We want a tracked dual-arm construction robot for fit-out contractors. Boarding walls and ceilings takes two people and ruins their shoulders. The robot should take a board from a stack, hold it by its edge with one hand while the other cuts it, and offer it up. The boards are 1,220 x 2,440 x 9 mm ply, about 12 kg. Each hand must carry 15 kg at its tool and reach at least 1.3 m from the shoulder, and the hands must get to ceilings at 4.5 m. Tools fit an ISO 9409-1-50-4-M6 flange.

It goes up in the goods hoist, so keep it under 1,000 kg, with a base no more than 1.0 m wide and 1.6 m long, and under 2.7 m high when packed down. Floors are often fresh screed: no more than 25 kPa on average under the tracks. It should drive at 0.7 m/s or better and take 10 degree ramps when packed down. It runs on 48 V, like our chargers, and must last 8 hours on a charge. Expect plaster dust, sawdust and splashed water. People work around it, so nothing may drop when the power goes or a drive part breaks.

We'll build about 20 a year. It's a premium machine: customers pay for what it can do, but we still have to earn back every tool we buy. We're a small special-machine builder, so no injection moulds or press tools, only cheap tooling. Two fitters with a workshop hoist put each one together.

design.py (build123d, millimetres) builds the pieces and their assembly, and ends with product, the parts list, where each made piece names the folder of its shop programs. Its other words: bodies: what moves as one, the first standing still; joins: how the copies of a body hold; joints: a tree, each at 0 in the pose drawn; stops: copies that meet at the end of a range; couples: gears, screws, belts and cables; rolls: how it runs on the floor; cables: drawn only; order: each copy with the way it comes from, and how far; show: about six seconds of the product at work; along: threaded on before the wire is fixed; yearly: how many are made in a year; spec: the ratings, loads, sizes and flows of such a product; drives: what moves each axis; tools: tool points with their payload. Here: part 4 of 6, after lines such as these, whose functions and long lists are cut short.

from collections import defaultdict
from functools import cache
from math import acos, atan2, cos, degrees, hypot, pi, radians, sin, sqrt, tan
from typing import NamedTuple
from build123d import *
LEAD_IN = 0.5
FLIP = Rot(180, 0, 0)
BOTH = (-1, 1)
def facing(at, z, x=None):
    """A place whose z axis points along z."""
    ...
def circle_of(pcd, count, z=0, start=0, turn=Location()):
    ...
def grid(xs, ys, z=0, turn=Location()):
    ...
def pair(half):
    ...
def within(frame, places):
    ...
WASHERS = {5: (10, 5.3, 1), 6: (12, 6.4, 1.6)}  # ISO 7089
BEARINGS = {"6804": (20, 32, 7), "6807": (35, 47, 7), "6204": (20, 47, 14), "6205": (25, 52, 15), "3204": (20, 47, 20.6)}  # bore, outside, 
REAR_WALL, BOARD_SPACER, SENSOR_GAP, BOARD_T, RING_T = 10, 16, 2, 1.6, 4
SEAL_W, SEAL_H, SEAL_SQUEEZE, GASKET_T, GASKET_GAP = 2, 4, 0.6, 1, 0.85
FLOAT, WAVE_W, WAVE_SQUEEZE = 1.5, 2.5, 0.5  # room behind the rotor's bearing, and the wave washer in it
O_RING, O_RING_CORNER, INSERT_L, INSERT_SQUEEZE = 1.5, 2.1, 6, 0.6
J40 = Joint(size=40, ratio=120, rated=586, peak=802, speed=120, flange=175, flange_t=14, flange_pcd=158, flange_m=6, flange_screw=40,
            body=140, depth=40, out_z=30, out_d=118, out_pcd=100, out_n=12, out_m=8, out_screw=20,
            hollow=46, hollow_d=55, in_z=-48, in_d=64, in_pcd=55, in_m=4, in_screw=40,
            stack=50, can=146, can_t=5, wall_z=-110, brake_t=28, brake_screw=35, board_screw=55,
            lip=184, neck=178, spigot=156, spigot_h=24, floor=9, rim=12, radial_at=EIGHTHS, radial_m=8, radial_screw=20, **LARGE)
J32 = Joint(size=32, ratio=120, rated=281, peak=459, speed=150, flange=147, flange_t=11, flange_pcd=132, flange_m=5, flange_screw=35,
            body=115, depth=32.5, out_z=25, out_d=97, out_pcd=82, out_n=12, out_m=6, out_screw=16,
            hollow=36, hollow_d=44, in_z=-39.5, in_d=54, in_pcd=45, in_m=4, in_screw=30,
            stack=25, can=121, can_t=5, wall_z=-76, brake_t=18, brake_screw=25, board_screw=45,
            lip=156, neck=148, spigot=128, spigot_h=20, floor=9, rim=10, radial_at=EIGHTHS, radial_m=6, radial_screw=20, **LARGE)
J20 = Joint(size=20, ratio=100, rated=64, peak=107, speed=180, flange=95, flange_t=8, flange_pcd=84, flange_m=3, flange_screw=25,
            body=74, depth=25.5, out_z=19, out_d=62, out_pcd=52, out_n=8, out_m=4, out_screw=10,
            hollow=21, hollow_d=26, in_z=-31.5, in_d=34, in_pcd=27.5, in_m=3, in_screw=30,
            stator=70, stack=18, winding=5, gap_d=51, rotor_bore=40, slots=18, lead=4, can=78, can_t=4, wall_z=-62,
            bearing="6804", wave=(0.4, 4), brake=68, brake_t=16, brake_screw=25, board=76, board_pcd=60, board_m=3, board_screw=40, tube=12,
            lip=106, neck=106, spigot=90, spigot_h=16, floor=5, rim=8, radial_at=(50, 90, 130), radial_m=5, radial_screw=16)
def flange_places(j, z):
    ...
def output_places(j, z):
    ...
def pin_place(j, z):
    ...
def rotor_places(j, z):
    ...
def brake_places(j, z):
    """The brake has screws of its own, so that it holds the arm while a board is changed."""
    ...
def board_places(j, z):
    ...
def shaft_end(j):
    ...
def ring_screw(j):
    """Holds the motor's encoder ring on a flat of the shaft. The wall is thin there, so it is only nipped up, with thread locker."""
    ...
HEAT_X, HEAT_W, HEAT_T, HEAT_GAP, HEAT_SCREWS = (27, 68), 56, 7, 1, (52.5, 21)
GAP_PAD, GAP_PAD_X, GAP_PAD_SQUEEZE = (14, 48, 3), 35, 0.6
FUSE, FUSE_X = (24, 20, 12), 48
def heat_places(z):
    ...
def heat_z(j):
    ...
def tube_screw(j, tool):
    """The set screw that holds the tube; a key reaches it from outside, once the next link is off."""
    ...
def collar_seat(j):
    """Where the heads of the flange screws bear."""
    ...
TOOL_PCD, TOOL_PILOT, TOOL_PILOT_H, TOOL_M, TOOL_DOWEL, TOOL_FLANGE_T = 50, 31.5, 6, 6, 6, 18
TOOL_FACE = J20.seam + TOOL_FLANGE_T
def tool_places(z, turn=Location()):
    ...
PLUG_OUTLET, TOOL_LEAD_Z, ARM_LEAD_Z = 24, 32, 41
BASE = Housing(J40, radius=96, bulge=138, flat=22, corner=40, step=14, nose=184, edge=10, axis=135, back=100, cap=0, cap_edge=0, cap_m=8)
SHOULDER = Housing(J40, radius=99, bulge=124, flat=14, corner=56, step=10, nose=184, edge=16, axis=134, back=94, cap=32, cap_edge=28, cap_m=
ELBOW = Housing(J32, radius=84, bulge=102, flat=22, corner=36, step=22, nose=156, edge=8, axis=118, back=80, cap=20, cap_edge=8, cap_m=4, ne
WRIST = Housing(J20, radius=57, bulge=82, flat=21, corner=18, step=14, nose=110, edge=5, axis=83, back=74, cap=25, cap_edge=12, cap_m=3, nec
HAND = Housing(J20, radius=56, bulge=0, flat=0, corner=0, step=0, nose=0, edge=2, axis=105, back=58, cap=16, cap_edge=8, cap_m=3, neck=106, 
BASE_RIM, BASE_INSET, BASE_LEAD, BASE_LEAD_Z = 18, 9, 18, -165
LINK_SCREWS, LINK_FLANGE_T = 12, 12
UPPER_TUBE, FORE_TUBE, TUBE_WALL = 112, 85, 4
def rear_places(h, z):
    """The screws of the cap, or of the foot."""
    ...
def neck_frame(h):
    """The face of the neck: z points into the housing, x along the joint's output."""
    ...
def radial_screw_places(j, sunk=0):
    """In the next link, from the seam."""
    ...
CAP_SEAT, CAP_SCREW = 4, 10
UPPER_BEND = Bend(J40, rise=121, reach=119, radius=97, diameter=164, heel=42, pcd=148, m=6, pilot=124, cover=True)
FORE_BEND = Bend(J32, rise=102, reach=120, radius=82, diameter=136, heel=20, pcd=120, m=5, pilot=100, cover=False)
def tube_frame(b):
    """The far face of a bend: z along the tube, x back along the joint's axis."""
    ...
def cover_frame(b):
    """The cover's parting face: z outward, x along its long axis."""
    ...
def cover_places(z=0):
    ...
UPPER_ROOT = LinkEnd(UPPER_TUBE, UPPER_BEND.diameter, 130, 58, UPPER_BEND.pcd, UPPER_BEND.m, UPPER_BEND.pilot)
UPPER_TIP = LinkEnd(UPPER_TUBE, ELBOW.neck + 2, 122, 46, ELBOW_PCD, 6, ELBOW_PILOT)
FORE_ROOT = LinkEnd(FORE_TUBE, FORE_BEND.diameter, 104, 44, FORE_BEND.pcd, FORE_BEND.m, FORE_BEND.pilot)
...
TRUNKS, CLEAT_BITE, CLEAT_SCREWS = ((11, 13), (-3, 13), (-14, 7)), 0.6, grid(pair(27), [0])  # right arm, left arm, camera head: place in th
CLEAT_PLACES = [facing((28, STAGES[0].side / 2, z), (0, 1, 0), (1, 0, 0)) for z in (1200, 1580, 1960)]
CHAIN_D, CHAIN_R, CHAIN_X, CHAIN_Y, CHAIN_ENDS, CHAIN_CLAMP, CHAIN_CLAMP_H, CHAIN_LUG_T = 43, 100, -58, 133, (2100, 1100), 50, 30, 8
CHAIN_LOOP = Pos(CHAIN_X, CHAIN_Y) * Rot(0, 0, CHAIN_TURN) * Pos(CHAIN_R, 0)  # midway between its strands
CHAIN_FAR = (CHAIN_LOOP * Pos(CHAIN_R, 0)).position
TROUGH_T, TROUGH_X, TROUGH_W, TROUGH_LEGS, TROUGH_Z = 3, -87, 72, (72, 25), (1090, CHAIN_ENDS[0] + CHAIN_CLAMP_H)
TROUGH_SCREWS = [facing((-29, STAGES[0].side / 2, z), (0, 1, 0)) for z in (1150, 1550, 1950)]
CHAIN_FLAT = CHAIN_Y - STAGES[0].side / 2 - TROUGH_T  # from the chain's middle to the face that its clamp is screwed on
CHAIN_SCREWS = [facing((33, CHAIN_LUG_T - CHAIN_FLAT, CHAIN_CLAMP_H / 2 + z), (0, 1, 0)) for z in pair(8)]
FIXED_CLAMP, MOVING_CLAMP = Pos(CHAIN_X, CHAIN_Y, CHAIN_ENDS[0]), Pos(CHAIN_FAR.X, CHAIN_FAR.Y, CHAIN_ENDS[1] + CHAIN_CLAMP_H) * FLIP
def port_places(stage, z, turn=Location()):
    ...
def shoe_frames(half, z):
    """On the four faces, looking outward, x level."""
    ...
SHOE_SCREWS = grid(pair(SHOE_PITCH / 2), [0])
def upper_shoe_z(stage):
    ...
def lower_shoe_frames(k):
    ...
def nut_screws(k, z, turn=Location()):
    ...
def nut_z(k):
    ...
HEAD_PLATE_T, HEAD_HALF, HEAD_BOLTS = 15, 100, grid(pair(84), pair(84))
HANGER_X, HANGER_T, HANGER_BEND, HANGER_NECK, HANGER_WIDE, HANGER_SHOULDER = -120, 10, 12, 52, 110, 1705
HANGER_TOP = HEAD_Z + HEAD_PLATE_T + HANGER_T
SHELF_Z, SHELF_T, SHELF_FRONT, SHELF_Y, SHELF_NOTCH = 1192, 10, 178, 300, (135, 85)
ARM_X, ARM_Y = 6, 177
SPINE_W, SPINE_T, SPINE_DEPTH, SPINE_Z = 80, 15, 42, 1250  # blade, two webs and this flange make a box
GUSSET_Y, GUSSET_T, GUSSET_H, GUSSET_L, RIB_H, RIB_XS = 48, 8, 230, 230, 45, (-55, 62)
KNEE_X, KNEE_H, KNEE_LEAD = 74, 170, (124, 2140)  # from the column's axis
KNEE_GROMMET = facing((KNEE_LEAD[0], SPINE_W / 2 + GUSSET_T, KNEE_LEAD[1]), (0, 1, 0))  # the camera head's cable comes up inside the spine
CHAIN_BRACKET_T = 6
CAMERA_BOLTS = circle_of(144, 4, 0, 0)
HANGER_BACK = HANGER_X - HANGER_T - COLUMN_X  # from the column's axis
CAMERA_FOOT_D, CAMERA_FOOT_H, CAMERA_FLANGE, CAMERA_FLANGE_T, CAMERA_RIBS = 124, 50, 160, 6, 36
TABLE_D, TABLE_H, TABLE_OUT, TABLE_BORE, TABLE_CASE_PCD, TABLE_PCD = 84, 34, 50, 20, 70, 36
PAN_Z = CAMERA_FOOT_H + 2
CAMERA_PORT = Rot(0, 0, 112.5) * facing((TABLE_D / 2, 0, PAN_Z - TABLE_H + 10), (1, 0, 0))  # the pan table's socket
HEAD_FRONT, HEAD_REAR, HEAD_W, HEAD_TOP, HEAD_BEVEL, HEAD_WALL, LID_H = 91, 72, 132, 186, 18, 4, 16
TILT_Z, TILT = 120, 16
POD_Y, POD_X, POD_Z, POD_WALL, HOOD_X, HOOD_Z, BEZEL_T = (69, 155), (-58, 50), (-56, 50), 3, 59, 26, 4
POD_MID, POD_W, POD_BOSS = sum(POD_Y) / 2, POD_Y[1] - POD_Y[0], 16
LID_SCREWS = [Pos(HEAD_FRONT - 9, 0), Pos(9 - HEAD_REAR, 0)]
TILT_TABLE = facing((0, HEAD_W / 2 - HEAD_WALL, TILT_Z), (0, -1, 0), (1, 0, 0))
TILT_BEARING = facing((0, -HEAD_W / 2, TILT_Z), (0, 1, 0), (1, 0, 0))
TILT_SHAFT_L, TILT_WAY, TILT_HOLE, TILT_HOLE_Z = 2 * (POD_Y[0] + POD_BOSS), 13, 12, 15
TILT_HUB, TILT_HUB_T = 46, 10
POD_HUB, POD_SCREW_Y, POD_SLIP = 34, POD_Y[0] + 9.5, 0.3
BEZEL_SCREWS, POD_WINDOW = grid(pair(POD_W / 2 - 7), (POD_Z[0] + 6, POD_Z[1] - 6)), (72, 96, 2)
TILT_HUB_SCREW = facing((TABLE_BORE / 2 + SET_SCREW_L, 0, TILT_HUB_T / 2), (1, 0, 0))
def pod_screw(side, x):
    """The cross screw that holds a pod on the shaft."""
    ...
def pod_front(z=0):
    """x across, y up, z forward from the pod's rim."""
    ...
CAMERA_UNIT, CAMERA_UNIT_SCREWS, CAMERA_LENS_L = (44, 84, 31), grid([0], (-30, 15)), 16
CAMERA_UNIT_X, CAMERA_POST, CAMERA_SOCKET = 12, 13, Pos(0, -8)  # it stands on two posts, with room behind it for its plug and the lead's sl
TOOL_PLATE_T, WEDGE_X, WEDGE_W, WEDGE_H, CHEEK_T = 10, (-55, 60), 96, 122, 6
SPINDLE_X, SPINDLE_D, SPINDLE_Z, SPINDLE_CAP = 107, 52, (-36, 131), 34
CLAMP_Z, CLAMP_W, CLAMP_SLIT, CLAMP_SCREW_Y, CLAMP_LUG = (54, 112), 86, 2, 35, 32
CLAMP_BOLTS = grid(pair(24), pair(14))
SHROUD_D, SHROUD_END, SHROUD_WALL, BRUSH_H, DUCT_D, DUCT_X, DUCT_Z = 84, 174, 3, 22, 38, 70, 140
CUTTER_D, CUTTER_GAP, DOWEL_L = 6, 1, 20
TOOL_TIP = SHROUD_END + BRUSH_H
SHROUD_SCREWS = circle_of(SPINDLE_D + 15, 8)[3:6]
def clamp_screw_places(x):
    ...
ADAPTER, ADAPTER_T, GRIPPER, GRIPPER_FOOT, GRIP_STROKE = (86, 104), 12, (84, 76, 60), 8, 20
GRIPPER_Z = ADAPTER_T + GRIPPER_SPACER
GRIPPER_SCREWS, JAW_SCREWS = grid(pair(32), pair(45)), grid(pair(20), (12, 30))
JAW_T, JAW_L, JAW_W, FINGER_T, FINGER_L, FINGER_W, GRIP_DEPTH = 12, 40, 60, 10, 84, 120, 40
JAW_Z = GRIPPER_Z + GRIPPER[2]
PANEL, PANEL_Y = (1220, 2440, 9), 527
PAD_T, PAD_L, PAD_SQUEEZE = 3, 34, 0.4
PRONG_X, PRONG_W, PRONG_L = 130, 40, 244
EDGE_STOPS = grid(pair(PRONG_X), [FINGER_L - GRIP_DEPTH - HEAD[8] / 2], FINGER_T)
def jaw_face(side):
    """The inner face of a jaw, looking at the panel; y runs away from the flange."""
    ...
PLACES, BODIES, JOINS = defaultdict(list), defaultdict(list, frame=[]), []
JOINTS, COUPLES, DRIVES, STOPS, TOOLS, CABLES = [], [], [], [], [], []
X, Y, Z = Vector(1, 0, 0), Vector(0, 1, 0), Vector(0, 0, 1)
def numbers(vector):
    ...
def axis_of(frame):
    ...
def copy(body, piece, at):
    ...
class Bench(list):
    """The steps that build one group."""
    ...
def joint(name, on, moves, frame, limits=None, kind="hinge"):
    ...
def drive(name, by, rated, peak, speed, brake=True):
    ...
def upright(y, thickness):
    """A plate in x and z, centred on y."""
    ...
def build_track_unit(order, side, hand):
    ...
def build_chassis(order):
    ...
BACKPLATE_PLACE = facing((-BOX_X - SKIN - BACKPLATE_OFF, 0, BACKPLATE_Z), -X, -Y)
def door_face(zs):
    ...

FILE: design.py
def build_cabinet(order):
    floor = order.put("frame", "Floor", Pos(0, 0, FLOOR_Z), Z, 420)
    order.each("frame", "Grommet", within(Pos(0, 0, FLOOR_TOP), FLOOR_LEADS), Z, 20, press=[floor])
    order.screws("frame", "Countersunk screw", 8, 25, within(Pos(0, 0, FLOOR_TOP), RAIL_SCREWS))
    order.each("frame", "Nut M8", [Pos(0, 0, FLOOR_Z - RAIL_T) * at * FLIP for at in RAIL_SCREWS], -Z, 15)
    order.each("frame", "Battery", BATTERY_PLACES, Z, 420)
    order.screws("frame", "Cap screw", 10, 16, [pack * at * Pos(0, 0, BATTERY_LUG_T) for pack in BATTERY_PLACES for at in BATTERY_BOLTS])

    shell, walls = Bench(), []
    front = shell.put("frame", "Front wall", facing((BOX_X, 0, BOX_TOP), Y, -Z))
    for s in BOTH:
        side = Bench()
        walls.append(side.put("frame", "Side wall", upright(s * (BOX_Y - SKIN / 2), SKIN)))
        side.put("frame", "Hatch frame", upright(s * (BOX_Y - SKIN - HATCH_FRAME_T / 2), HATCH_FRAME_T) * Pos(0, HATCH_Z), -Y * s, 20, weld=walls[-1:])
        side.each("frame", "Cabinet foot", [facing((x, s * (BOX_Y - SKIN), FLOOR_TOP), -X * s, -Y * s) for x in FOOT_XS], -Y * s, 40, weld=walls[-1:])
        shell.group("left wall" if s > 0 else "right wall", side, Y * s, 40)
        JOINS.append([front, walls[-1], "weld"])
    shell.put("frame", "Tower hood", facing((-BOX_X, 0, TOWER_TOP), Y, -Z), Z, 700, weld=walls)
    back = Bench()
    rear = back.put("frame", "Rear wall", facing((REAR_WALL_X, 0, 0), X, Y))
    back.each("frame", "Weld nut", [door_face(zs) * at * Pos(0, 0, DOOR_DEPTH + REAR_WALL_T) for zs in (DOOR_Z, LOWER_DOOR_Z) for at in door_screws(zs)], X, 10, weld=[rear])
    shell.group("rear wall", back, -X, 40)
    JOINS.extend([rear, wall, "weld"] for wall in walls)
    lidar = facing((BOX_X, 0, LIDAR_Z), X, -Z)
    shell.put("frame", "Lidar", lidar, X)
    shell.screws("frame", "Cap screw", 4, 10, [lidar * at * Pos(0, 0, -SKIN) * FLIP for at in LIDAR_SCREWS])
    order.group("cabinet", shell, Z, 420)
    for s in BOTH:
        feet = [at for at in foot_screws(FLOOR_TOP + FOOT_T) if at.position.Y * s > 0]
        order.screws("frame", "Cap screw", 8, 12, feet, approach=(Z * 66 - Y * s * 32, -X * 1100))

    plate, frame = Bench(), BACKPLATE_PLACE
    plate.put("frame", "Backplate", frame)
    for piece, unit in UNITS.items():
        plate.each("frame", piece, [frame * Pos(*xy, BACKPLATE[2]) for xy in unit.places], -X, 130)
    plate.screws("frame", "Cap screw", 5, 8, [frame * Pos(*xy, BACKPLATE[2]) * at for unit in UNITS.values() for xy in unit.places for at in unit_screws(unit)])
    order.each("frame", "Backplate spacer", [frame * at * FLIP for at in BACKPLATE_SCREWS], -X, 300)
    order.group("electrics", plate, -X, 320)
    order.screws("frame", "Button screw", 5, 20, [frame * at * FLIP * Pos(0, 0, BACKPLATE_OFF + SKIN) for at in BACKPLATE_SCREWS])

    for piece, zs, devices in (("Upper door", DOOR_Z, [("Stop button", "Stop button nut", at) for at in STOP_PLACES]),
                               ("Lower door", LOWER_DOOR_Z, [("Isolator", "Isolator nut", ISOLATOR_AT), ("Charge inlet", "Charge inlet nut", INLET_AT)])):
        bench, face = Bench(), door_face(zs)
        order.each("frame", "Door post", [face * at * Pos(0, 0, DOOR_DEPTH) * FLIP for at in door_screws(zs)], -X, 15)
        bench.put("frame", piece, face)
        for device, nut, at in devices:
            bench.put("frame", device, face * at * FLIP, -X, 70)
            bench.put("frame", nut, face * at * Pos(0, 0, DOOR_T), X, 70)
        order.group(piece.lower(), bench, -X, 80)
        order.screws("frame", "Button screw", 6, 12, [face * at * FLIP for at in door_screws(zs)])

    for s, hand in zip(BOTH, ("right", "left")):
        bench, face = Bench(), facing((0, s * (BOX_Y - SKIN), HATCH_Z), Y * s, -X * s)
        bench.put("frame", "Side hatch", face)
        for k, at in enumerate(FAN_PLACES):
            name = f"{hand} fan {k + 1}"
            drive(name, bench.unit([("frame", "Fan frame", face * at), (name, "Fan wheel", face * at)], -Y * s, 30), 0.01, 0.02, 13800, False)
            joint(name, "frame", name, face * at)
        corners = [face * fan * at for fan in FAN_PLACES for at in FAN_SCREWS]
        bench.screws("frame", "Countersunk screw", 4, 35, [at * Pos(0, 0, HATCH_T) for at in corners])
        bench.each("frame", "Nut M4", [at * Pos(0, 0, -FAN_T) * FLIP for at in corners], -Y * s, 12)
        order.group(f"{hand} hatch", bench, Y * s, 50)
        order.screws("frame", "Countersunk screw", 4, 8, within(face * Pos(0, 0, HATCH_T), HATCH_SCREWS))

def build_turntable(order):
    deck = Bench()
    plate = deck.put("frame", "Deck", Pos(0, 0, BOX_TOP))
    deck.put("frame", "Deck grommet", Pos(0, 0, DECK_TOP), Z, 25, press=[plate])
    deck.put("frame", "Pedestal seat", Pos(0, 0, DECK_TOP))
    deck.put("frame", "Pedestal", Pos(0, 0, DECK_TOP + SEAT_T))
    ring, _ = deck.unit([("frame", "Slew outer ring", Pos(0, 0, RING_Z)), ("turntable", "Slew inner ring", Pos(0, 0, RING_Z))])
    deck.screws("frame", "Cap screw", 12, 100, ring_places(OUTER_PCD, BOX_TOP, FLIP))
    order.group("deck", deck)
    order.by_way_of(Z * 20, X * 20, Z * 620)
    order.screws("frame", "Countersunk screw", 12, 30, grid(pair(CROSS_X), pair(POST_Y), DECK_TOP))

    bench, guard, seat = Bench(), Bench(), Pos(PINION_X, 0, DISC_TOP)
    turn = Rot(0, 0, 180 / PINION_TEETH)
    disc = bench.put("turntable", "Disc", Pos(0, 0, DISC_Z))
    bench.put("turntable", "Lead grommet", Pos(0, 0, DISC_TOP) * BRAKE_LEAD, Z, 15, press=[disc])
    _, motor, shaft = bench.unit([("turntable", "Slew gearbox", seat), ("turntable", "Slew motor", seat), ("slew pinion", "Slew shaft", seat * turn)])
    bench.screws("turntable", "Cap screw", 10, 25, [Pos(PINION_X, 0, DISC_Z + 10.5) * at * FLIP for at in GEARBOX_SCREWS])
    pinion = bench.put("slew pinion", "Slew pinion", Pos(PINION_X, 0, RING_Z) * turn, -Z, 50)
    bench.put("slew pinion", "End washer", Pos(PINION_X, 0, RING_Z) * FLIP, -Z, 20)
    bench.screws("slew pinion", "Cap screw", 12, 25, [Pos(PINION_X, 0, RING_Z - 4) * FLIP])
    low = DISC_Z - GUARD_FLANGE_T
    flange = guard.put("turntable", "Guard flange", Pos(0, 0, low))
    guard.put("turntable", "Gear guard", Pos(0, 0, low - GUARD_H) * Rot(0, 0, 180 - SKIRT_ANGLE / 2), -Z, 20, weld=[flange])
    guard.put("turntable", "Pinion guard", Pos(PINION_X, 0, low - GUARD_H) * Rot(0, 0, -LOBE_ANGLE / 2), -Z, 110, weld=[flange])
    bench.group("guard", guard, -Z, 100)
    bench.screws("turntable", "Cap screw", 5, 10, [Pos(0, 0, low) * at * FLIP for at in GUARD_SCREWS])
    bench.each("turntable", "Lifting bolt", within(Pos(0, 0, DISC_TOP), LIFTING_BOLTS), Z, 110)  # these four plug the holes for hoist rings
    bench.each("turntable", "Nut M30", [Pos(0, 0, DISC_Z) * at * FLIP for at in LIFTING_BOLTS], -Z, 100)
    order.group("turntable", bench, Z, 600)
    order.screws("turntable", "Cap screw", 12, 30, ring_places(INNER_PCD, DISC_TOP - 12.5))
    joint("slew", "frame", "turntable", Pos(0, 0, RING_Z), pair(170))
    joint("slew pinion", "turntable", "slew pinion", Pos(PINION_X, 0, RING_Z))
    COUPLES.append({"follows": "slew pinion", "drive": "slew", "ratio": RING_TEETH / PINION_TEETH, "between": [pinion, ring]})
    drive("slew", (motor, shaft), 500, 1200, 20)


def build_column(order):
    bench, axis = Bench(), Pos(COLUMN_X, 0, 0)
    links, lifts = ["turntable", "second stage", "third stage", "carriage"], [None, "lift", "lift third stage", "lift carriage"]
    parts = bench.unit([part for k in (1, 2, 3) for part in ((f"lift screw {k}", f"Lift screw {k}", axis), (links[k], f"Ball nut {k}", axis))])
    screws, nuts = [None, *parts[::2]], [None, *parts[1::2]]
    for k in (3, 2, 1, 0):
        stage, tube = STAGES[k], Bench()
        tube.put(links[k], f"Column stage {k + 1}", axis)
        if k:
            bench.put(links[k], f"Nut plate {k}", axis * Pos(0, 0, stage.bottom - NUT_PLATE_T), -X, 160)
            bench.screws(links[k], "Cap screw", 6, 25, within(axis, nut_screws(k, nut_z(k), FLIP)))
            frames = within(axis, lower_shoe_frames(k))
            for at in frames:
                tube.put(links[k], f"Shim {k}", at, axis_of(at), 10)
                tube.put(links[k], f"Shoe {k}", at * Pos(0, 0, SHIM_T), axis_of(at), 10)
            tube.screws(links[k], "Countersunk screw", 5, 8, [f * Pos(0, 0, SHIM_T + SHOE_T) * at for f in frames for at in SHOE_SCREWS], SHOE_SINK)
        if k < 3:
            frames = within(axis, shoe_frames(stage.side / 2, upper_shoe_z(stage)))
            for frame in frames:
                pad, inward = Bench(), frame * Pos(0, 0, -STAGE_WALL) * FLIP
                pad.put(links[k], f"Shim {k + 1}", inward)
                shoe = pad.put(links[k], f"Shoe {k + 1}", inward * Pos(0, 0, SHIM_T), axis_of(inward), 10)
                pad.each(links[k], "Sleeve nut", within(inward * Pos(0, 0, SHIM_T + SHOE_T - SHOE_SINK), SHOE_SCREWS), axis_of(inward), 10)
                tube.group(shoe.lower(), pad)
                tube.by_way_of(axis_of(inward) * 5, Z * 70)
            tube.screws(links[k], "Countersunk screw", 5, 8, [f * at for f in frames for at in SHOE_SCREWS])
        bench.group(f"stage {k + 1}", tube, Z, 1200)
        if k:
            bench.screws(links[k], "Cap screw", stage.m, 40 if stage.m == 10 else 35, within(axis, port_places(stage, stage.bottom - NUT_PLATE_T, FLIP)))
    case, motor_seat = Bench(), axis * Pos(BELT_CENTRES, 0, LIFT_MOTOR_Z)
    box = case.put("turntable", "Drive box", axis)
    inner, _ = case.bearing("3204", axis * Pos(0, 0, THRUST_Z), "lift screw 1", screws[1], "turntable", box, Z)
    servo, pulley = Bench(), axis * Pos(BELT_CENTRES, 0, PULLEY_Z)
    motor = servo.unit([("turntable", "Lift motor", motor_seat), ("lift motor", "Lift motor shaft", motor_seat)])
    small = servo.put("lift motor", "Motor pulley", pulley, -Z, 40)
    servo.put("lift motor", "Set screw", pulley * SET_SCREW_PLACE, -X, 40)
    case.group("lift servo", servo, Z, 60)
    corners = within(axis * Pos(0, 0, LIFT_MOTOR_Z + LIFT_FLANGE_T), LIFT_MOTOR_SCREWS)
    case.each("turntable", "Washer M5", corners, Z, 160)
    case.screws("turntable", "Cap screw", 5, 20, [at * Pos(0, 0, WASHERS[5][2]) for at in corners])
    bench.group("drive box", case, -Z, 200)
    large = bench.put("lift screw 1", "Screw pulley", axis * Pos(0, 0, PULLEY_Z), -Z, 90)
    belt = copy("turntable", "Lift belt", axis * Pos(0, 0, PULLEY_Z + (PULLEY_H - BELT_W) / 2))
    bench.append({"put": [belt], "in_place": "wound"})  # endless: it goes on with the screw's pulley, and the motor is then slid back
    foot, brake = axis * Pos(0, 0, DISC_TOP), axis * Pos(0, 0, SCREW_BRAKE_Z)
    bench.put("turntable", "Column foot", foot, -Z, 60)
    for length, places in ((90, port_places(STAGES[0], 0)), (30, DRIVE_BOX_SCREWS)):
        bench.screws("turntable", "Countersunk screw", 10, length, [foot * at * FLIP for at in places])
    cover = foot * Pos(0, 0, -BELT_COVER[2])
    bench.put("turntable", "Belt cover", cover, -Z, 50)
    bench.screws("turntable", "Cap screw", 6, 20, [cover * at * FLIP for at in BELT_COVER_SCREWS])
    bench.unit([("turntable", "Screw brake", brake), ("lift screw 1", "Screw brake hub", brake)], -Z, 60)
    bench.screws("turntable", "Cap screw", 5, 35, [brake * at * FLIP for at in SCREW_BRAKE_SCREWS])
    bench.put("lift screw 1", "Pulley washer", brake * FLIP, -Z, 10)
    bench.screws("lift screw 1", "Cap screw", 6, 16, [brake * Pos(0, 0, -PULLEY_WASHER[1]) * FLIP])
    for piece, frames, holes in (("Cable cleat", CLEAT_PLACES, CLEAT_SCREWS), ("Limit switch", LIMIT_PLACES, LIMIT_SCREWS)):
        bench.each("turntable", piece, within(axis, frames), axis_of(frames[0]), 20)
        bench.screws("turntable", "Cap screw", 5, 10, [axis * frame * Pos(0, 0, LUG_T) * at for frame in frames for at in holes])
    trough, clamp_screws = Bench(), within(axis * FIXED_CLAMP, CHAIN_SCREWS)
    trough.put("turntable", "Chain trough", axis)
    trough.put("turntable", "Chain clamp", axis * FIXED_CLAMP, Z, 40)
    trough.screws("turntable", "Cap screw", 4, 16, clamp_screws)
    trough.each("turntable", "Nut M4", [at * Pos(0, 0, -CHAIN_LUG_T - TROUGH_T) * FLIP for at in clamp_screws], -Y, 10)
    bench.group("chain trough", trough, Y, 20)
    bench.each("turntable", "Washer M5", [axis * at * Pos(0, 0, TROUGH_T) for at in TROUGH_SCREWS], Y, 80)
    bench.screws("turntable", "Cap screw", 5, 8, [axis * at * Pos(0, 0, TROUGH_T + WASHERS[5][2]) for at in TROUGH_SCREWS])
    order.group("column", bench, Z, 500)
    order.screws("turntable", "Bright screw", 10, 30, within(Pos(0, 0, FOOT_TOP), FOOT_BOLTS))

    joint("lift motor", "turntable", "lift motor", motor_seat)
    for k in (1, 2, 3):
        joint(lifts[k], links[k - 1], links[k], axis * Pos(0, 0, STAGES[k].bottom), (0, STAGE_STROKE), "slide")
        joint(f"lift screw {k}", links[k - 1], f"lift screw {k}", axis * Pos(0, 0, nut_z(k)))
        STOPS.extend([{"joint": lifts[k], "at": 0, "between": [nuts[k], screws[k]]}, {"joint": lifts[k], "at": STAGE_STROKE, "between": [screws[k + 1] if k < 3 else nuts[k], screws[k]]}])
    COUPLES.append({"follows": "lift screw 1", "drive": "lift", "ratio": -360 / SCREW_LEAD, "between": [screws[1], nuts[1]], "unit": True})
    COUPLES.append({"follows": "lift motor", "drive": "lift screw 1", "between": [large, small], "belt": belt})
    for k in (2, 3):
        COUPLES.append({"follows": f"lift screw {k}", "drive": f"lift screw {k - 1}", "ratio": 1, "between": [screws[k], screws[k - 1]], "unit": True})
        COUPLES.append({"follows": lifts[k], "drive": f"lift screw {k}", "ratio": -SCREW_LEAD / 360, "between": [nuts[k], screws[k]], "unit": True})
    drive("lift", motor, 3 * 4000, 3 * 8000, 100 / 3)  # the carriage gets 4000 N at 100 mm/s; stated for the first stage, which moves a third as far

    bench = Bench()
    hanger = bench.put("carriage", "Hanger", axis * Pos(0, 0, HANGER_TOP - HANGER_T))
    head = Bench()
    plate = head.put("carriage", "Head plate", axis * Pos(0, 0, HEAD_Z))
    pad = head.put("carriage", "Head pad", axis * Pos(0, 0, STAGES[3].top), -Z, 20, weld=[plate, hanger])
    bench.group("head", head, -X, 260)
    bench.each("carriage", "Bright screw M10x40", within(axis * Pos(0, 0, HANGER_TOP), HEAD_BOLTS), Z, 45)
    bench.each("carriage", "Nut M10", [axis * Pos(0, 0, HEAD_Z) * at * FLIP for at in HEAD_BOLTS], -Z, 25)
    knees = bench.each("carriage", "Knee", [axis * upright(y, GUSSET_T) for y in pair((SPINE_W + GUSSET_T) / 2)], -X, 250, weld=[pad, hanger])
    spine = axis * facing((HANGER_BACK - SPINE_DEPTH, 0, (SPINE_Z + STAGES[3].top) / 2), X, Y)
    bench.put("carriage", "Carriage spine", spine, -X, 250, weld=[pad, *knees])
    shelf = bench.put("carriage", "Shelf", Pos(0, 0, SHELF_Z - SHELF_T), X, 20, weld=[hanger])
    bench.each("carriage", "Gusset", [upright(y, GUSSET_T) * Pos(HANGER_X, SHELF_Z) for y in pair(GUSSET_Y)], X, 300, weld=[hanger, shelf])
    bench.each("carriage", "Shelf rib", [facing((x - GUSSET_T / 2, 0, SHELF_Z - SHELF_T), X, Y) for x in RIB_XS], -Z, 20, weld=[shelf])
    bench.put("carriage", "Chain bracket", axis * upright(CHAIN_FAR.Y + CHAIN_FLAT + CHAIN_BRACKET_T / 2, CHAIN_BRACKET_T), -Z, 60, weld=[shelf])
    bench.put("carriage", "Chain clamp", axis * MOVING_CLAMP, -Z, 40)
    bench.screws("carriage", "Cap screw", 4, 16, within(axis * MOVING_CLAMP, CHAIN_SCREWS))
    bench.put("carriage", "Lead grommet", axis * KNEE_GROMMET, Y, 15, press=knees[1:])
    order.group("carriage", bench, Z, 1150)
    order.screws("carriage", "Countersunk screw", 10, 60, within(axis, port_places(STAGES[3], HANGER_TOP)))


CAMERA = Pos(COLUMN_X, 0, HANGER_TOP)
TILT_AXIS = CAMERA * Pos(0, 0, TILT_Z) * Rot(0, TILT, 0)


def build_camera(order):
    bench, table = Bench(), CAMERA * Pos(0, 0, PAN_Z - TABLE_H - 2)
    bench.put("carriage", "Camera foot", CAMERA)
    pan = bench.unit([("carriage", "Table case", table), ("camera head", "Table output", table)], Z, 50)
    bench.screws("carriage", "Cap screw", 4, 12, within(table, circle_of(TABLE_CASE_PCD, 4, -6, 45, FLIP)))
    order.group("camera foot", bench, Z, 20)
    order.each("carriage", "Washer M6", within(CAMERA * Pos(0, 0, CAMERA_FLANGE_T), CAMERA_BOLTS), Z, 60)
    order.screws("carriage", "Button screw", 6, 16, within(CAMERA * Pos(0, 0, CAMERA_FLANGE_T + WASHERS[6][2]), CAMERA_BOLTS))
    body = order.put("camera head", "Camera body", CAMERA, Z, 20)
    order.screws("camera head", "Cap screw", 4, 10, within(CAMERA, circle_of(TABLE_PCD, 4, PAN_Z + HEAD_WALL, 45)))
    bench, hub = Bench(), CAMERA * TILT_TABLE * Pos(0, 0, TABLE_H + 2)
    tilt = bench.unit([("camera head", "Table case", CAMERA * TILT_TABLE), ("camera pods", "Table output", CAMERA * TILT_TABLE)])
    bench.put("camera pods", "Tilt hub", hub * Rot(0, 0, 90), -Y, 15)
    bench.screws("camera pods", "Cap screw", 4, 16, within(hub, circle_of(TABLE_PCD, 4, TILT_HUB_T, 45)))
    order.group("tilt table", bench, Z, 120)
    order.screws("camera head", "Countersunk screw", 4, 12, within(CAMERA * TILT_TABLE, circle_of(TABLE_CASE_PCD, 4, -HEAD_WALL, 45, FLIP)))
    bench = Bench()  # the bearing is pressed on from the shaft's near end, and goes in and out with it
    shaft = bench.put("camera pods", "Tilt shaft", TILT_AXIS * facing((0, 0, 0), -Y, -Z))
    bench.bearing("6804", CAMERA * TILT_BEARING, "camera pods", shaft, "camera head", body, -Y, 30)
    order.group("tilt shaft", bench, -Y, 170)
    order.put("camera pods", "Set screw", hub * Rot(0, 0, 90) * TILT_HUB_SCREW, Z, 50)
    bush = TILT_AXIS * Pos(0, -TILT_HOLE_Z, -TILT_WAY / 2 + 0.5) * FLIP
    order.put("camera pods", "Lead bush", bush, press=[shaft])
    order.by_way_of(axis_of(bush) * 12, X * 30, Z * 90)
    for s, hand in zip(BOTH, ("Right", "Left")):
        front, frame = Bench(), TILT_AXIS * Pos(0, s * POD_MID, 0)
        back, ahead = frame * facing((CAMERA_UNIT_X, 0, 0), X, Y), axis_of(frame * pod_front())
        order.put("camera pods", f"{hand} camera pod", frame, Y * s, 30)
        order.each("camera pods", "Cap screw M3x10", [frame * pod_screw(s, POD_HUB / 2 - 1)], ahead, 60)
        order.put("camera pods", "Camera unit", back, ahead, 70)  # its lead is plugged in before it goes in
        order.each("camera pods", "Cap screw M4x10", [back * at * Pos(0, 0, -POD_WALL) * FLIP for at in CAMERA_UNIT_SCREWS], -ahead, 85)
        bezel = front.put("camera pods", "Pod bezel", frame * pod_front())
        front.put("camera pods", "Pod window", frame * pod_front(-POD_WINDOW[2]) * Pos(0, sum(POD_Z) / 2), -ahead, 10, glue=[bezel])
        order.group(f"{hand.lower()} pod front", front, ahead, 30)
        order.each("camera pods", "Bezel screw", within(frame * pod_front(BEZEL_T), BEZEL_SCREWS), ahead, 25)
    order.put("camera head", "Camera lid", CAMERA, Z, 30)
    order.each("camera head", "Tapping screw", within(CAMERA * Pos(0, 0, HEAD_TOP - LID_H + CAP_SEAT), LID_SCREWS), Z, 35)
    joint("camera pan", "carriage", "camera head", CAMERA * Pos(0, 0, PAN_Z), pair(175))
    joint("camera tilt", "camera head", "camera pods", facing(TILT_AXIS.position, Y), (-90 - TILT, 90 - TILT))
    drive("camera pan", pan, 3, 5, 40)
    drive("camera tilt", tilt, 3, 5, 30)


def build_joint(name, h, piece, colour, frame, link, next_link, angle, limits):
    """A housing with its whole joint; gives the bench, and the frame of the seam on the output."""
    j, up, rotor, output = h.joint, axis_of(frame), f"{name} rotor", frame * Rot(0, 0, angle)
    size, rear = f" {j.size}", " large" if j is not J20 else " small"
    bench, module, spindle, can, flange, core = (Bench() for _ in range(6))
    _, turning, wave = module.unit([(link, "Reducer housing" + size, frame), (next_link, "Reducer output" + size, output), (rotor, "Reducer input" + size, frame)])
    shaft = spindle.put(rotor, "Rotor shaft" + size, frame)
    magnets = spindle.put(rotor, "Magnet rotor" + size, frame, -up, 110, glue=[shaft])
    spindle.put(rotor, "Tube bush" + rear, frame * Pos(0, 0, shaft_end(j)), -up, 15, press=[shaft])
    seat = frame * Pos(0, 0, j.wall_z - BEARINGS[j.bearing][2])
    module.group(f"{name} rotor", spindle, -up, 10)
    module.screws(rotor, "Cap screw", j.in_m, j.in_screw, within(frame, rotor_places(j, j.rotor_screw_z)))
    module.bearing(j.bearing, seat, rotor, shaft, link, None, -up, 60)
    case = can.put(link, "Motor housing" + size, frame)
    can.put(link, "Wave washer" + rear, seat * Pos(0, 0, -FLOAT), up, 130)
    stator, _ = can.unit([(link, "Stator" + size, frame), (link, "Windings" + size, frame)], up, 110)
    JOINS.append([stator, case, "glue"])
    module.group(f"{name} motor", can, -up, 170)
    brake = frame * Pos(0, 0, j.brake_z)
    module.unit([(link, "Brake" + size, brake), (rotor, "Brake disc" + size, brake)], -up, 50)
    module.screws(link, "Cap screw", j.board_m, j.brake_screw, within(frame, brake_places(j, j.brake_z)))
    ring = frame * Pos(0, 0, j.ring_z)
    module.put(rotor, "Motor encoder ring" + rear, ring, -up, 15)
    module.put(rotor, "Set screw", ring * ring_screw(j), axis_of(ring * ring_screw(j)), 40)

    housing = bench.put(link, f"{piece} housing", frame)
    if h is BASE:
        bench.put(link, "Base lead insert", frame * facing((-h.radius - LEAD_IN, 0, BASE_LEAD_Z), -X, Z), -X, 10, press=[housing])
    bench.group(f"{name} cartridge", module, up, 185)
    bench.put(link, "Collar gasket" + size, frame * Pos(0, 0, j.flange_t - GASKET_T), up, 25)
    bench.put(link, f"{colour} collar" + size, frame, up, 25)
    bench.screws(link, "Cap screw", j.flange_m, j.flange_screw, within(frame, flange_places(j, collar_seat(j))))
    bench.put(link, "Wiper seal" + size, frame, up, 10)
    hub = flange.put(next_link, "Tool flange" if h is HAND else "Output flange" + size, output)
    flange.put(next_link, "Diamond pin" + rear, output * pin_place(j, j.out_z), -up, 15, press=[hub])
    if h is HAND:
        flange.put(next_link, "Tool socket", output * Pos(0, 0, TOOL_FACE), up, 20, press=[hub])
        flange.put(next_link, "Dowel", output * Pos(-TOOL_PCD / 2, 0, TOOL_FACE - DOWEL_L / 2), up, 15, press=[hub])
    bench.group(f"{name} flange", flange, up, 20)
    bench.screws(next_link, "Cap screw", j.out_m, j.out_screw, within(output, output_places(j, j.out_z + j.floor)))
    tube = core.put(next_link, "Cable tube" + size, output)
    core.put(next_link, "Output encoder ring" + rear, ring, -up, 10, glue=[tube])
    bench.group(f"{name} cable tube", core, -up, 270)
    set_screw = output * tube_screw(j, h is HAND)
    bench.put(next_link, "Set screw", set_screw, axis_of(set_screw), j.neck / 2)
    bench.each(link, "Board spacer" + rear, within(frame, board_places(j, j.brake_z)), -up, 120)
    bench.put(link, "Driver board" + rear, frame * Pos(0, 0, j.brake_z - BOARD_SPACER) * FLIP, -up, 120)
    bench.screws(link, "Cap screw", j.board_m, j.board_screw, within(frame, board_places(j, j.board_z)))
    if j is not J20:
        cooler, low = Bench(), heat_z(j)
        bridge = cooler.put(link, "Heat bridge" + size, frame)
        cooler.put(link, "Gap pad", frame * Pos(GAP_PAD_X, 0, low + HEAT_T), up, 60, glue=[bridge])
        if j is J32:
            cooler.put(link, "Wrist fuse", frame * Pos(FUSE_X, 0, low) * FLIP, -up, 10)
            cooler.screws(link, "Cap screw", 4, 16, [frame * Pos(FUSE_X, 0, low - FUSE[2]) * FLIP])
        bench.group(f"{name} heat bridge", cooler, -up, 100)
        bench.screws(link, "Cap screw", 4, round(j.wall_z - REAR_WALL - low) + 5, within(frame, heat_places(low)))
    if h.cap:
        family = piece.split()[0].capitalize() if h is not WRIST else "Wrist"
        bench.put(link, f"{family} gasket", frame * Pos(0, 0, h.rear - GASKET_T), -up, 10)
        bench.put(link, f"{piece} cap", frame, -up, 10)
        bench.screws(link, "Cap screw", h.cap_m, CAP_SCREW, within(frame, rear_places(h, h.rear - GASKET_GAP - CAP_SEAT)))
    joint(name, link, next_link, frame * Pos(0, 0, j.out_z), limits)
    joint(rotor, link, rotor, frame)
    COUPLES.append({"follows": rotor, "drive": name, "ratio": -j.ratio, "between": [wave, turning], "unit": True})
    drive(name, (stator, magnets), j.rated, j.peak, j.speed)
    return bench, output * Pos(0, 0, j.seam)


# J1 from straight ahead, J2 from upright, J3 to J6 from stretched, and how the forearm is clocked
ARM_POSES = {"right": (-1, (1.5, -118.5, -28.5, 0, 0, 0), 90), "left": (1, (90, -90, 90, 0, 0, 0), 0)}
ARM_RANGES = (175, 175, 160, 175, 175, 360)
ARM_LINKS = ("shoulder", "upper arm", "forearm", "first wrist", "second wrist", "hand")
ARM_FRAMES, ARM_PLUG_TURN = {}, {-1: -90, 1: -100}  # each plug looks where its cable comes from


def build_arm(order, hand):
    side, angles, clock = ARM_POSES[hand]
    links, frames = ["carriage", *[f"{hand} {link}" for link in ARM_LINKS]], []

    def next_joint(h, piece, colour, frame):
        k = len(frames)
        frames.append(frame)
        return build_joint(f"{hand} J{k + 1}", h, piece, colour, frame, links[k], links[k + 1], angles[k] - 90 * (k == 0), (-ARM_RANGES[k] - angles[k], ARM_RANGES[k] - angles[k]))

    def radial_screws(bench, j, seam, link):
        bench.screws(link, "Countersunk screw", j.radial_m, j.radial_screw, within(seam, radial_screw_places(j)))

    def mount(bench, h, piece, colour, seam):
        link = links[len(frames)]
        module, output = next_joint(h, piece, colour, seam * neck_frame(h).inverse())
        bench.group(f"{hand} J{len(frames)}", module, axis_of(seam), 40)
        if h.takes:
            radial_screws(bench, h.takes, seam, link)
        return output

    def o_ring(bench, pilot, face, link):
        bench.put(link, f"O-ring {pilot}", face * Pos(0, 0, O_RING / 2), axis_of(face), 20)

    def link_pins(bench, places, link, tube):
        for at in places:
            bench.put(link, "Small dowel", at, axis_of(at), 20, press=[tube])

    def link_screws(bench, end, frame, link):
        for at in within(frame, circle_of(end.pcd, LINK_SCREWS, LINK_FLANGE_T - end.m + 1, 15)):
            bench.screws(link, "Cap screw", end.m, LINK_SCREW, [at], approach=[at.x_axis.direction * 250])

    foot, box = Pos(ARM_X, side * ARM_Y, SHELF_Z), Bench()
    base = foot * Pos(0, 0, ARM_FOOT_T - BASE.rear)
    bench, seam = next_joint(BASE, "Base", "Black", base)
    bench.put("carriage", "Base gasket", foot * Pos(0, 0, ARM_FOOT_T - GASKET_GAP), -Z, 10)
    bench.put("carriage", "Arm foot", foot, -Z, 10)
    bench.screws("carriage", "Countersunk screw", BASE.cap_m, 30, within(foot, rear_places(BASE, 0)))
    box.put("carriage", f"{hand.capitalize()} socket box", base)
    box.put("carriage", "Arm socket", base * socket_place(side), -Z, 30)
    box.put("carriage", "Arm socket nut", base * socket_place(side) * Pos(0, 0, -SOCKET_BOX_WALL) * FLIP)
    box.by_way_of(Z * 20, X * 200)
    bench.group(f"{hand} socket box", box, -X, 110)
    bench.screws("carriage", "Cap screw", 5, 12, within(base, socket_box_places(BASE.radius + 7)))
    order.group(f"{hand} J1", bench, Y * side, 300)
    bolts = within(foot, grid(pair(ARM_BOLTS / 2), pair(ARM_BOLTS / 2)))
    order.each("carriage", "Foot dowel", within(foot * Pos(0, 0, 0.5 - SHELF_T), FOOT_DOWELS), -Z, 60, press=["Shelf-1"])
    order.screws("carriage", "Bright screw", 12, 40, [at * Pos(0, 0, ARM_FOOT_T) for at in bolts])
    order.each("carriage", "Nut M12", [at * Pos(0, 0, -SHELF_T) * FLIP for at in bolts])
    order.by_way_of(-Z * 105, Y * side * 400)
    order.put("carriage", "Arm plug", base * socket_place(side) * Rot(0, 0, ARM_PLUG_TURN[side]), -Z, 20)
    shoulder, upper_bend = next_joint(SHOULDER, "Shoulder", "Red", seam * neck_frame(SHOULDER).inverse())
    order.group(f"{hand} J2", shoulder, Z, 40)
    for at in within(seam, radial_screw_places(J40)):
        inward, behind = axis_of(at).Y * side < -0.5, axis_of(at).X < -0.5
        order.screws(links[1], "Countersunk screw", J40.radial_m, J40.radial_screw, [at], approach=[X * 500] * inward + [Y * side * 400] * behind)

    link, limb, bench, root = links[2], Bench(), Bench(), upper_bend * tube_frame(UPPER_BEND)
    tip = root * Pos(0, 0, UPPER_TUBE_L + 2 * TUBE_STOP)
    limb.put(link, "Upper bend", upper_bend)
    parting = upper_bend * cover_frame(UPPER_BEND)
    limb.put(link, "Bend gasket", parting, axis_of(parting), 20)
    limb.put(link, "Bend cover", upper_bend, axis_of(parting), 20)
    limb.screws(link, "Cap screw", 5, 12, within(upper_bend, cover_places(CAP_SEAT)))
    tube = bench.put(link, "Upper arm tube", root * Pos(0, 0, TUBE_STOP))
    bench.put(link, "Upper arm root", root, -axis_of(root), 70, glue=[tube])
    bench.put(link, "Upper arm tip", tip * FLIP, axis_of(root), 70, glue=[tube])
    link_pins(bench, [end * link_pin(UPPER_TUBE, LINK_PIN_Z) for end in (root, tip * FLIP)], link, tube)
    o_ring(bench, UPPER_ROOT.pilot, root * FLIP, link)
    o_ring(bench, UPPER_TIP.pilot, tip, link)
    limb.group(f"{link} tube", bench, axis_of(root), 20)
    link_screws(limb, UPPER_ROOT, root, link)
    fore_bend = mount(limb, ELBOW, "Elbow", "Red", tip)
    link_screws(limb, UPPER_TIP, tip * FLIP, link)

    link, arm, limb, bench, root = links[3], limb, Bench(), Bench(), fore_bend * tube_frame(FORE_BEND)
    tip = root * Pos(0, 0, FORE_TUBE_L + TUBE_STOP) * Rot(0, 0, clock)
    limb.put(link, "Fore bend", fore_bend)
    tube = bench.put(link, "Forearm tube", root * Pos(0, 0, TUBE_STOP))
    bench.put(link, "Forearm root", root, -axis_of(root), 60, glue=[tube])
    bench.put(link, "Forearm sleeve", tip, axis_of(root), 50, glue=[tube])
    link_pins(bench, [root * link_pin(FORE_TUBE, LINK_PIN_Z), tip * sleeve_pin(SLEEVE_PIN_Z, -clock)], link, tube)
    o_ring(bench, FORE_ROOT.pilot, root * FLIP, link)
    o_ring(bench, J20.spigot, tip, link)
    limb.group(f"{link} tube", bench, axis_of(root), 20)
    limb.screws(link, "Cap screw", FORE_ROOT.m, LINK_SCREW, within(root, circle_of(FORE_ROOT.pcd, LINK_SCREWS, LINK_FLANGE_T - FORE_ROOT.m + 1, 15)))
    seam = mount(limb, WRIST, "Red wrist", "Red", tip)
    seam = mount(limb, WRIST, "Black wrist", "Black", seam)
    face = mount(limb, HAND, "Hand", "Red", seam) * Pos(0, 0, TOOL_FLANGE_T)
    arm.group(link, limb, axis_of(fore_bend), 30)
    radial_screws(arm, J32, fore_bend, link)
    order.group(f"{hand} arm", arm, axis_of(upper_bend), 40)
    radial_screws(order, J40, upper_bend, links[2])
    ARM_FRAMES[hand] = dict(links=links, joints=frames, bends={1: (upper_bend, UPPER_BEND), 2: (fore_bend, FORE_BEND)}, face=face)
    return face


# The payload holds at the tool points. J4 and J5 bear 64 N m for good, so the controller keeps a whole panel, held by its edge, in the
# attitudes that ask less: at worst it asks 117 N m, which the brakes hold. In those that ask more, the second arm has to bear a hand.
PAYLOAD = 15

def build_router(order, face):
    link, bracket, head, down, ahead = "right hand", Bench(), Bench(), axis_of(face), face.x_axis.direction
    top = bracket.put(link, "Bracket top", face)
    wall = face * facing((WEDGE_X[1] - TOOL_PLATE_T, 0, 0), X, Y)
    front = bracket.put(link, "Bracket front", wall, down, 20, weld=[top])
    bracket.each(link, "Bracket cheek", [face * upright(y, CHEEK_T) for y in pair(WEDGE_W / 2 - CHEEK_T / 2 - 2)], -ahead, 130, weld=[top, front])
    bracket.put(link, "Pilot ring", face, -down, 15, press=[top])
    bracket.put(link, "Router grommet", wall * Pos(0, TOOL_LEAD_Z, TOOL_PLATE_T), ahead, 15, press=[front])
    order.group("router bracket", bracket, down, 15)
    order.screws(link, "Cap screw", TOOL_M, 20, within(face, tool_places(TOOL_PLATE_T)))
    order.put(link, "Tool plug", face, down, 130)
    axis = face * Pos(SPINDLE_X, 0, 0)
    head.put(link, "Spindle clamp", axis)
    motor = head.unit([(link, "Spindle", axis), ("router", "Spindle shaft", axis)], ahead, 60)
    head.put(link, "Clamp cap", axis, ahead, 40, clamp=motor[:1])
    head.screws(link, "Bright screw", 6, 45, within(axis, clamp_screw_places(CLAMP_LUG)))
    head.put("router", "Cutter", axis, down, 30, press=motor[1:])  # the collet clamps it
    shroud = head.put(link, "Dust shroud", axis, down, 110)
    head.screws(link, "Cap screw", 4, 10, within(axis * Pos(0, 0, CLAMP_Z[1] + SHROUD_WALL), SHROUD_SCREWS))
    head.put(link, "Brush", axis, down, 35, glue=[shroud])
    order.group("router", head, ahead, 30)
    order.screws(link, "Cap screw", 6, 20, [wall * Pos(0, sum(CLAMP_Z) / 2) * at * FLIP for at in CLAMP_BOLTS])
    joint("router", link, "router", axis)
    drive("router", motor, 0.4, 0.8, 72000, False)
    TOOLS.append({"on": motor[0], "at": numbers((axis * Pos(0, 0, TOOL_TIP)).position), "payload_kg": PAYLOAD})


def build_gripper(order, face):
    link, bench, ahead = "left hand", Bench(), axis_of(face)
    adapter = Bench()
    adapter.put(link, "Pilot ring", face, -ahead, 15, press=[adapter.put(link, "Gripper adapter", face)])
    order.group("gripper adapter", adapter, ahead, 15)
    order.screws(link, "Cap screw", TOOL_M, 16, within(face, tool_places(ADAPTER_T - 6.5)))
    order.put(link, "Tool plug", face * Rot(0, 0, 90), ahead, 20)
    order.each(link, "Gripper spacer", within(face * Pos(0, 0, ADAPTER_T), GRIPPER_SCREWS), ahead, 20)
    gripper = bench.unit([(link, "Gripper body", face), ("gripper jaw", "Gripper slide", face)])
    for s, body in ((1, link), (-1, "gripper jaw")):
        finger, frame = Bench(), face * jaw_face(s)
        plate = finger.put(body, "Panel fork" if s > 0 else "Finger", frame)
        finger.put(body, "Finger pad", frame * Pos(0, FINGER_L - PAD_L / 2 - 2, FINGER_T), axis_of(frame), 10, glue=[plate])
        if s > 0:
            finger.each(body, "Prong pad", within(frame, grid(pair(PRONG_X), [PRONG_L - PAD_L / 2 - 2], FINGER_T)), axis_of(frame), 10, glue=[plate])
            finger.screws(body, "Cap screw", 8, 10, within(frame, EDGE_STOPS))
        bench.group(f"{body} finger", finger, ahead, 120)
        bench.screws(body, "Cap screw", 6, 20, [face * jaw_face(s) * at * Pos(0, 0, -JAW_T) * FLIP for at in JAW_SCREWS])
    order.group("gripper", bench, ahead, 20)
    order.screws(link, "Cap screw", 5, 50, within(face * Pos(0, 0, GRIPPER_Z + GRIPPER_FOOT), GRIPPER_SCREWS))
    edge = (face * Pos(0, 0, JAW_Z + FINGER_L - GRIP_DEPTH)).position
    order.put(link, "Panel", Pos(edge.X + PANEL[0] / 2, PANEL_Y, edge.Z - PANEL[2] / 2), X, 1400)
    TOOLS.append({"on": gripper[0], "at": numbers(edge), "payload_kg": PAYLOAD})
    joint("grip", link, "gripper jaw", face * jaw_face(1), (0, GRIP_STROKE), "slide")
    drive("grip", gripper, 2000, 2500, 30)


def build_robot():
    order = Bench()
    build_chassis(order)
    for side, hand in zip(BOTH, ARM_POSES):
        build_track_unit(order, side, hand)
    build_cabinet(order)
    build_turntable(order)
    build_column(order)
    build_camera(order)
    faces = {hand: build_arm(order, hand) for hand in ARM_POSES}
    build_router(order, faces["right"])
    build_gripper(order, faces["left"])
    return order


ORDER = build_robot()


# ================================================================ cables
BEND_RADIUS = 3.4  # in diameters
PLUS, MINUS, DATA, POWER, SIGNAL = "red rubber", "black rubber", "green rubber", "black rubber", "grey rubber"
UNDER_HOOD, FAN_WAY = 770, 362
MAIN_D = 14  # one core of 50 mm2
TRAVEL_FEED, TRAVEL_LEAD, FEEDBACK_LEAD = 16, 18, 8  # 2 x 10 mm2; 4 x 10 mm2; encoder and brake
SERVO_FEED, SERVO_LEAD = 13, 15  # 2 x 6 mm2; 4 x 4 mm2 with encoder and brake cores
ROOT_CORE, WRIST_CORE, TOOL_LEAD = 4.5, 3, 7  # 6 mm2; 2.5 mm2; 2 x 1.5 mm2 and a CAN pair in one sheath


def on(body, *points):
    return [(body, p.position if isinstance(p, Location) else Vector(p)) for p in points]


def cable(d, finish, *runs, loop=0):
    """Straight from corner to corner, and round each corner. loop: its radius where it hangs in the energy chain."""
    corners = [corner for run in runs for corner in run]
    legs = [b - a for (_, a), (_, b) in zip(corners, corners[1:])]
    ways = [leg.normalized() for leg in legs]
    radii = [loop if body == "second stage" else BEND_RADIUS * d for body, _ in corners[1:]]
    lengths = [0, *[radius * tan(radians(a.get_angle(b)) / 2) for radius, a, b in zip(radii, ways, ways[1:])], 0]
    share = [min(1, leg.length / (a + b + 1e-9)) for leg, a, b in zip(legs, lengths, lengths[1:])]
    through = [(*corners[0], ways[0])]
    for k, (body, at) in enumerate(corners[1:], 1):
        reach = lengths[k] * min(share[k - 1 : k + 1])
        for spot, way in [(at - ways[k - 1] * reach, ways[k - 1]), *[(at + way * reach, way) for way in ways[k : k + 1]]]:
            if (spot - through[-1][1]).length > 0.5:
                through.append((body, spot, way))
    CABLES.append({"d": d, "finish": finish, "through": [[body, numbers(at), numbers(way)] for body, at, way in through]})


def socket(piece, number, unit=0):
    return (BACKPLATE_PLACE * Pos(*UNITS[piece].places[unit], BACKPLATE[2]) * unit_sockets(UNITS[piece])[number]).position


def behind(at, lane):
    """Leads cross the tower in lanes behind the units."""
    return Vector(-560 - 11 * lane, at.Y, at.Z)


def patch(d, finish, a, b, lane):
    cable(d, finish, on("frame", a, behind(a, lane), behind(b, lane), b))


def forward(a, lane, y, z):
    """From a socket down to the opening between tower and front box."""
    return on("frame", a, behind(a, lane), behind(Vector(0, y, z), lane))


def door_terminal(zs, at, depth, across=0):
    return (door_face(zs) * at * Pos(across, 0, depth)).position


def wire_supply():
    top = BATTERY[2] + BATTERY_SOCKET_H
    poles = zip(BATTERY_POLES, (MAIN_D, MAIN_D, 5), (PLUS, MINUS, DATA), (1, -1, 1), (socket("Main fuse", 0), socket("Busbar block", 1), socket("Computer", 3)), (0, 0, 6), (700, 700, 730))
    for x, d, finish, side, start, lane, z in poles:  # the two modules lie in parallel
        end = (BATTERY_PLACES[side > 0] * Pos(x, side * BATTERY_SOCKET_Y, top)).position
        cable(d, finish, forward(start, lane, end.Y, z), on("frame", (end.X, end.Y, z), end))
        right, left = ((pack * Pos(x, -s * BATTERY_SOCKET_Y, top)).position for pack, s in zip(BATTERY_PLACES, BOTH))
        cable(d, finish, on("frame", right, right + Z * 48, left + Z * 48, left))
    inlet = door_terminal(LOWER_DOOR_Z, INLET_AT, 50)
    cable(12, POWER, on("frame", inlet, (-BATTERY[0] / 2, inlet.Y, inlet.Z)))
    for across, end, lane in ((6, socket("Main fuse", 1), 1), (-6, socket("Contactor", 0), 2)):
        patch(MAIN_D, PLUS, door_terminal(LOWER_DOOR_Z, ISOLATOR_AT, 60, across), end, lane)
    patch(MAIN_D, PLUS, socket("Contactor", 2), socket("Contactor", 0, 1), 0)
    patch(MAIN_D, PLUS, socket("Contactor", 2, 1), socket("Busbar block", 0), 0)
    patch(3, PLUS, socket("Contactor", 4, 1), socket("Precharge module", 0), 0)
    patch(3, PLUS, socket("Precharge module", 1), socket("Busbar block", 8), 2)
    patch(4, PLUS, socket("Contactor", 4), socket("Control fuse", 0), 0)
    patch(4, PLUS, socket("Control fuse", 1), socket("Converter 24 V", 0), 3)
    patch(4, MINUS, socket("Busbar block", 9), socket("Converter 24 V", 1), 1)
    patch(6, POWER, socket("Converter 24 V", 2), socket("Converter 12 V", 0), 0)
    patch(5, POWER, socket("Converter 12 V", 1), socket("Computer", 0), 7)
    patch(5, POWER, socket("Converter 12 V", 2), socket("Trunk terminal", 4), 0)
    patch(5, POWER, socket("Converter 24 V", 3), socket("Safety controller", 0), 0)
    patch(5, POWER, socket("Converter 24 V", 5), socket("Network switch", 0), 0)
    for k in range(4):
        patch(TRAVEL_FEED if k < 2 else SERVO_FEED, POWER, socket("Busbar block", 2 + k), socket("Servo drive", 0, 3 - k), 3 + 2 * k)
    patch(SERVO_FEED, POWER, socket("Busbar block", 10), socket("Brake chopper", 0), 1)
    for k in range(2):
        patch(SERVO_FEED, POWER, socket("Busbar block", 6 + k), socket("Arm controller", 0, k), 6 + 2 * k)
        patch(SERVO_FEED, POWER, socket("Arm controller", 3, k), socket("Trunk terminal", 2 + k), 2 + 2 * k)


def wire_control():
    for k, at in enumerate(STOP_PLACES):
        patch(5, SIGNAL, socket("Safety controller", 3 + k), door_terminal(DOOR_Z, at, 47), 1)
        patch(4, SIGNAL, socket("Safety controller", 1 + k), socket("Contactor", 3, k), 1)
        patch(5, DATA, socket("Network switch", 2 + k), socket("Arm controller", 1, k), k)
        patch(6, SIGNAL, socket("Safety controller", 11 + k), socket("Arm controller", 4, k), 2 + k)
    for k in range(4):
        patch(6, SIGNAL, socket("Safety controller", 7 + k), socket("Servo drive", 4, k), 1 + k % 2)
    patch(4, SIGNAL, socket("Safety controller", 6), socket("Precharge module", 2), 0)
    patch(4, SIGNAL, socket("Safety controller", 15), socket("Tilt sensor", 0), 1)
    patch(5, DATA, socket("Network switch", 4), socket("Computer", 1), 5)
    patch(5, DATA, socket("Network switch", 5), socket("Safety controller", 5), 6)
    patch(5, DATA, socket("Network switch", 6), socket("Servo drive", 3, 3), 4)
    patch(5, DATA, socket("Network switch", 7), socket("Trunk terminal", 5), 4)
    for k in range(3):
        patch(5, DATA, socket("Servo drive", 3, k), socket("Servo drive", 2, k + 1), 0)
    cable(6, SIGNAL, forward(socket("Computer", 2), 8, 120, 715), on("frame", (350, 120, 715), (350, 0, LIDAR_Z), (BOX_X, 0, LIDAR_Z)))
    for s in BOTH:
        edge, y = FAN_Z + FAN / 2, s * (BOX_Y - SKIN - FAN_T / 2)
        cable(4, POWER, forward(socket("Converter 24 V", 4) + Y * s * 3, 9, s * FAN_WAY, UNDER_HOOD), on("frame", (-FAN_X - 20, s * FAN_WAY, UNDER_HOOD), (-FAN_X - 20, y, edge + 25), (-FAN_X - 20, y, edge)))
        cable(4, POWER, on("frame", (20 - FAN_X, y, edge), (20 - FAN_X, y, edge + 20), (FAN_X, y, edge + 20), (FAN_X, y, edge)))


def up_the_slew(start, lane, across, layer):
    """From a socket round a slack loop on the batteries' lids, and up the slew axis to the disc. The slew's twist spreads over the 1.8 m of loop."""
    high, low, x, y = UNDER_HOOD - 16 * layer, FLOOR_TOP + BATTERY[2] + 26 - 17 * layer, across, 17 * layer - 8
    loop = [(x - 280, -x, high), (x - 280, 260 - x, high), (220 - x, 260 - x, low), (220 - x, x - 200, low), (x, x - 200, low), (x, y, low)]
    return forward(start, lane, -x, high) + on("frame", *loop), Vector(x, y)


def wire_motors():
    for k, hole in enumerate(FLOOR_LEADS):
        for d, finish, number, x, lane in ((TRAVEL_LEAD, POWER, 1, hole.position.X - 5, 6), (FEEDBACK_LEAD, SIGNAL, 5, hole.position.X + 9, 3)):
            y, start = hole.position.Y, socket("Servo drive", number, 3 - k)
            cable(d, finish, on("frame", start, behind(start, lane), behind(Vector(0, y, 660), lane), (x, y, 560), (x, y, AXLE_Z + 54)))
    for k, across, x in ((1, 24, PINION_X - SLEW_MOTOR / 2), (0, -24, COLUMN_X + BELT_CENTRES + LIFT_MOTOR / 2)):
        way, at = up_the_slew(socket("Servo drive", 1, k), 9 + k, across, 0)
        cable(SERVO_LEAD, POWER, way, on("turntable", at + Z * 1105, (x, at.Y, 1105)))
    face, side = COLUMN_X - STAGES[0].side / 2, STAGES[0].side / 2
    way, at = up_the_slew(socket("Safety controller", 13), 7, -8, 0)
    hole, brake_z = BRAKE_LEAD.position, SCREW_BRAKE_Z + 10
    cable(6, POWER, way, on("turntable", at + Z * 990, (at.X, hole.Y, 990), hole + Z * 990, hole + Z * (brake_z - 15), (COLUMN_X, 90, brake_z), (COLUMN_X, SCREW_BRAKE / 2, brake_z)))
    way, at = up_the_slew(socket("Safety controller", 14), 8, 8, 0)
    lower, upper = (frame.position.Z for frame in LIMIT_PLACES)
    cable(4, SIGNAL, way, on("turntable", at + Z * 998, (at.X, side + 3, 998), (face - 8, side + 3, 998), (face - 8, 0, 998), (face - 8, 0, lower - LIMIT_W / 2)))
    cable(4, SIGNAL, on("turntable", (face - 8, 0, lower + LIMIT_W / 2), (face - 8, 0, upper - LIMIT_W / 2)))


def wire_trunk():
    """Three cables go up the column's far side, and through the hanging chain to the carriage."""
    axis, (top, end) = Pos(COLUMN_X, 0, 0), CHAIN_ENDS
    bight = top - STROKE / 2 - CHAIN_R - 2

    def strand(s, inward, aside, z):
        """s is -1 on the fixed strand, and 1 on the moving one."""
        return axis * CHAIN_LOOP * Pos(s * (CHAIN_R - inward), aside, z)

    def hanging(inward, aside):
        return on("turntable", strand(-1, inward, aside, top)) + on("second stage", *[strand(s, inward, aside, bight + inward) for s in BOTH]) + on("carriage", strand(1, inward, aside, end))

    mouths = [(axis * at).position for at in (FIXED_CLAMP * Pos(0, 0, CHAIN_CLAMP_H), MOVING_CLAMP)]
    cable(CHAIN_D, "black plastic", on("turntable", mouths[0]), hanging(0, 0), on("carriage", mouths[1]), loop=CHAIN_R)  # the chain's links
    right, left = (ARM_FRAMES[hand]["joints"][0] * socket_place(s) * Rot(0, 0, ARM_PLUG_TURN[s]) * Pos(PLUG_OUTLET, 0, ARM_LEAD_Z) for s, hand in zip(BOTH, ARM_POSES))
    behind_blade, level, spine = HANGER_X - HANGER_T - 11, left.position.Z, COLUMN_X + KNEE_LEAD[0]
    outside = (CAMERA * CAMERA_PORT * Pos(0, 0, 90)).position
    grommet, past_plug = axis * KNEE_GROMMET, (COLUMN_X + 86, 130)
    ends = ((2, 7.5, level + 12, [(*past_plug, level + 12), (behind_blade, 90, level + 12), (behind_blade, 0, level + 12), right * Pos(45, 0, 0), right]),
            (2, -7.5, level, [left]),
            (-9, 0, level + 28, [(*past_plug, level + 28), (spine - 16, 88, level + 28), (spine, 14, level + 28), (spine, 14, KNEE_LEAD[1]), grommet * Pos(0, 0, 70), (outside.X + 100, outside.Y, HEAD_Z + 20), outside, CAMERA * CAMERA_PORT]))
    for k, ((x, d), number, (inward, aside, z, on_carriage)) in enumerate(zip(TRUNKS, (0, 1, 6), ends)):
        way, at = up_the_slew(socket("Trunk terminal", number), 1 + 2 * k, 16 - 16 * k, 1)
        x, y, level_on_disc, over = COLUMN_X + CLEAT_PLACES[0].position.X + x, (STAGES[0].side + d - CLEAT_BITE) / 2, 1040 - 15 * k, top + 88 - 15 * k
        rise = on("turntable", at + Z * level_on_disc, (at.X, y + 1, level_on_disc), (x, y, level_on_disc), (x, y, over), strand(-1, inward, aside, over))
        cable(d, POWER, way, rise, hanging(inward, aside), on("carriage", strand(1, inward, aside, z), *on_carriage), loop=CHAIN_R - inward)


def wire_camera():
    """Each of the three leads carries 12 V and a data pair."""
    seat = PAN_Z - TABLE_H - 2

    def up_the_table(x, y):
        start = Vector(x, y).normalized() * 26
        return on("carriage", *within(CAMERA, [Pos(start.X, start.Y, seat), Pos(start.X, start.Y, 3), Pos(x, y, 3)]))

    cable(4, POWER, up_the_table(0, 4), on("camera head", *within(CAMERA, [Pos(0, 4, 64), Pos(0, 45, 64), Pos(0, 45, TILT_Z - TABLE_D / 2)])))
    for s in BOTH:
        x, inner, z = 2.2 * s, s * (POD_Y[0] + POD_BOSS + 12), CAMERA_SOCKET.position.Y
        pod = [Pos(x, inner, 0), Pos(-40, inner, z), Pos(-40, s * POD_MID + s * 14, z), Pos(-14, s * POD_MID, z), Pos(CAMERA_UNIT_X - 12, s * POD_MID, z)]
        cable(4, POWER, up_the_table(x, -2), on("camera head", CAMERA * Pos(x, -2, 66)), on("camera pods", *within(TILT_AXIS, [Pos(x, -TILT_HOLE_Z, -34), Pos(x, -TILT_HOLE_Z, 0), *pod])))


ARM_HOUSINGS = (BASE, SHOULDER, ELBOW, WRIST, WRIST, HAND)
LOOP_DEPTH = 22
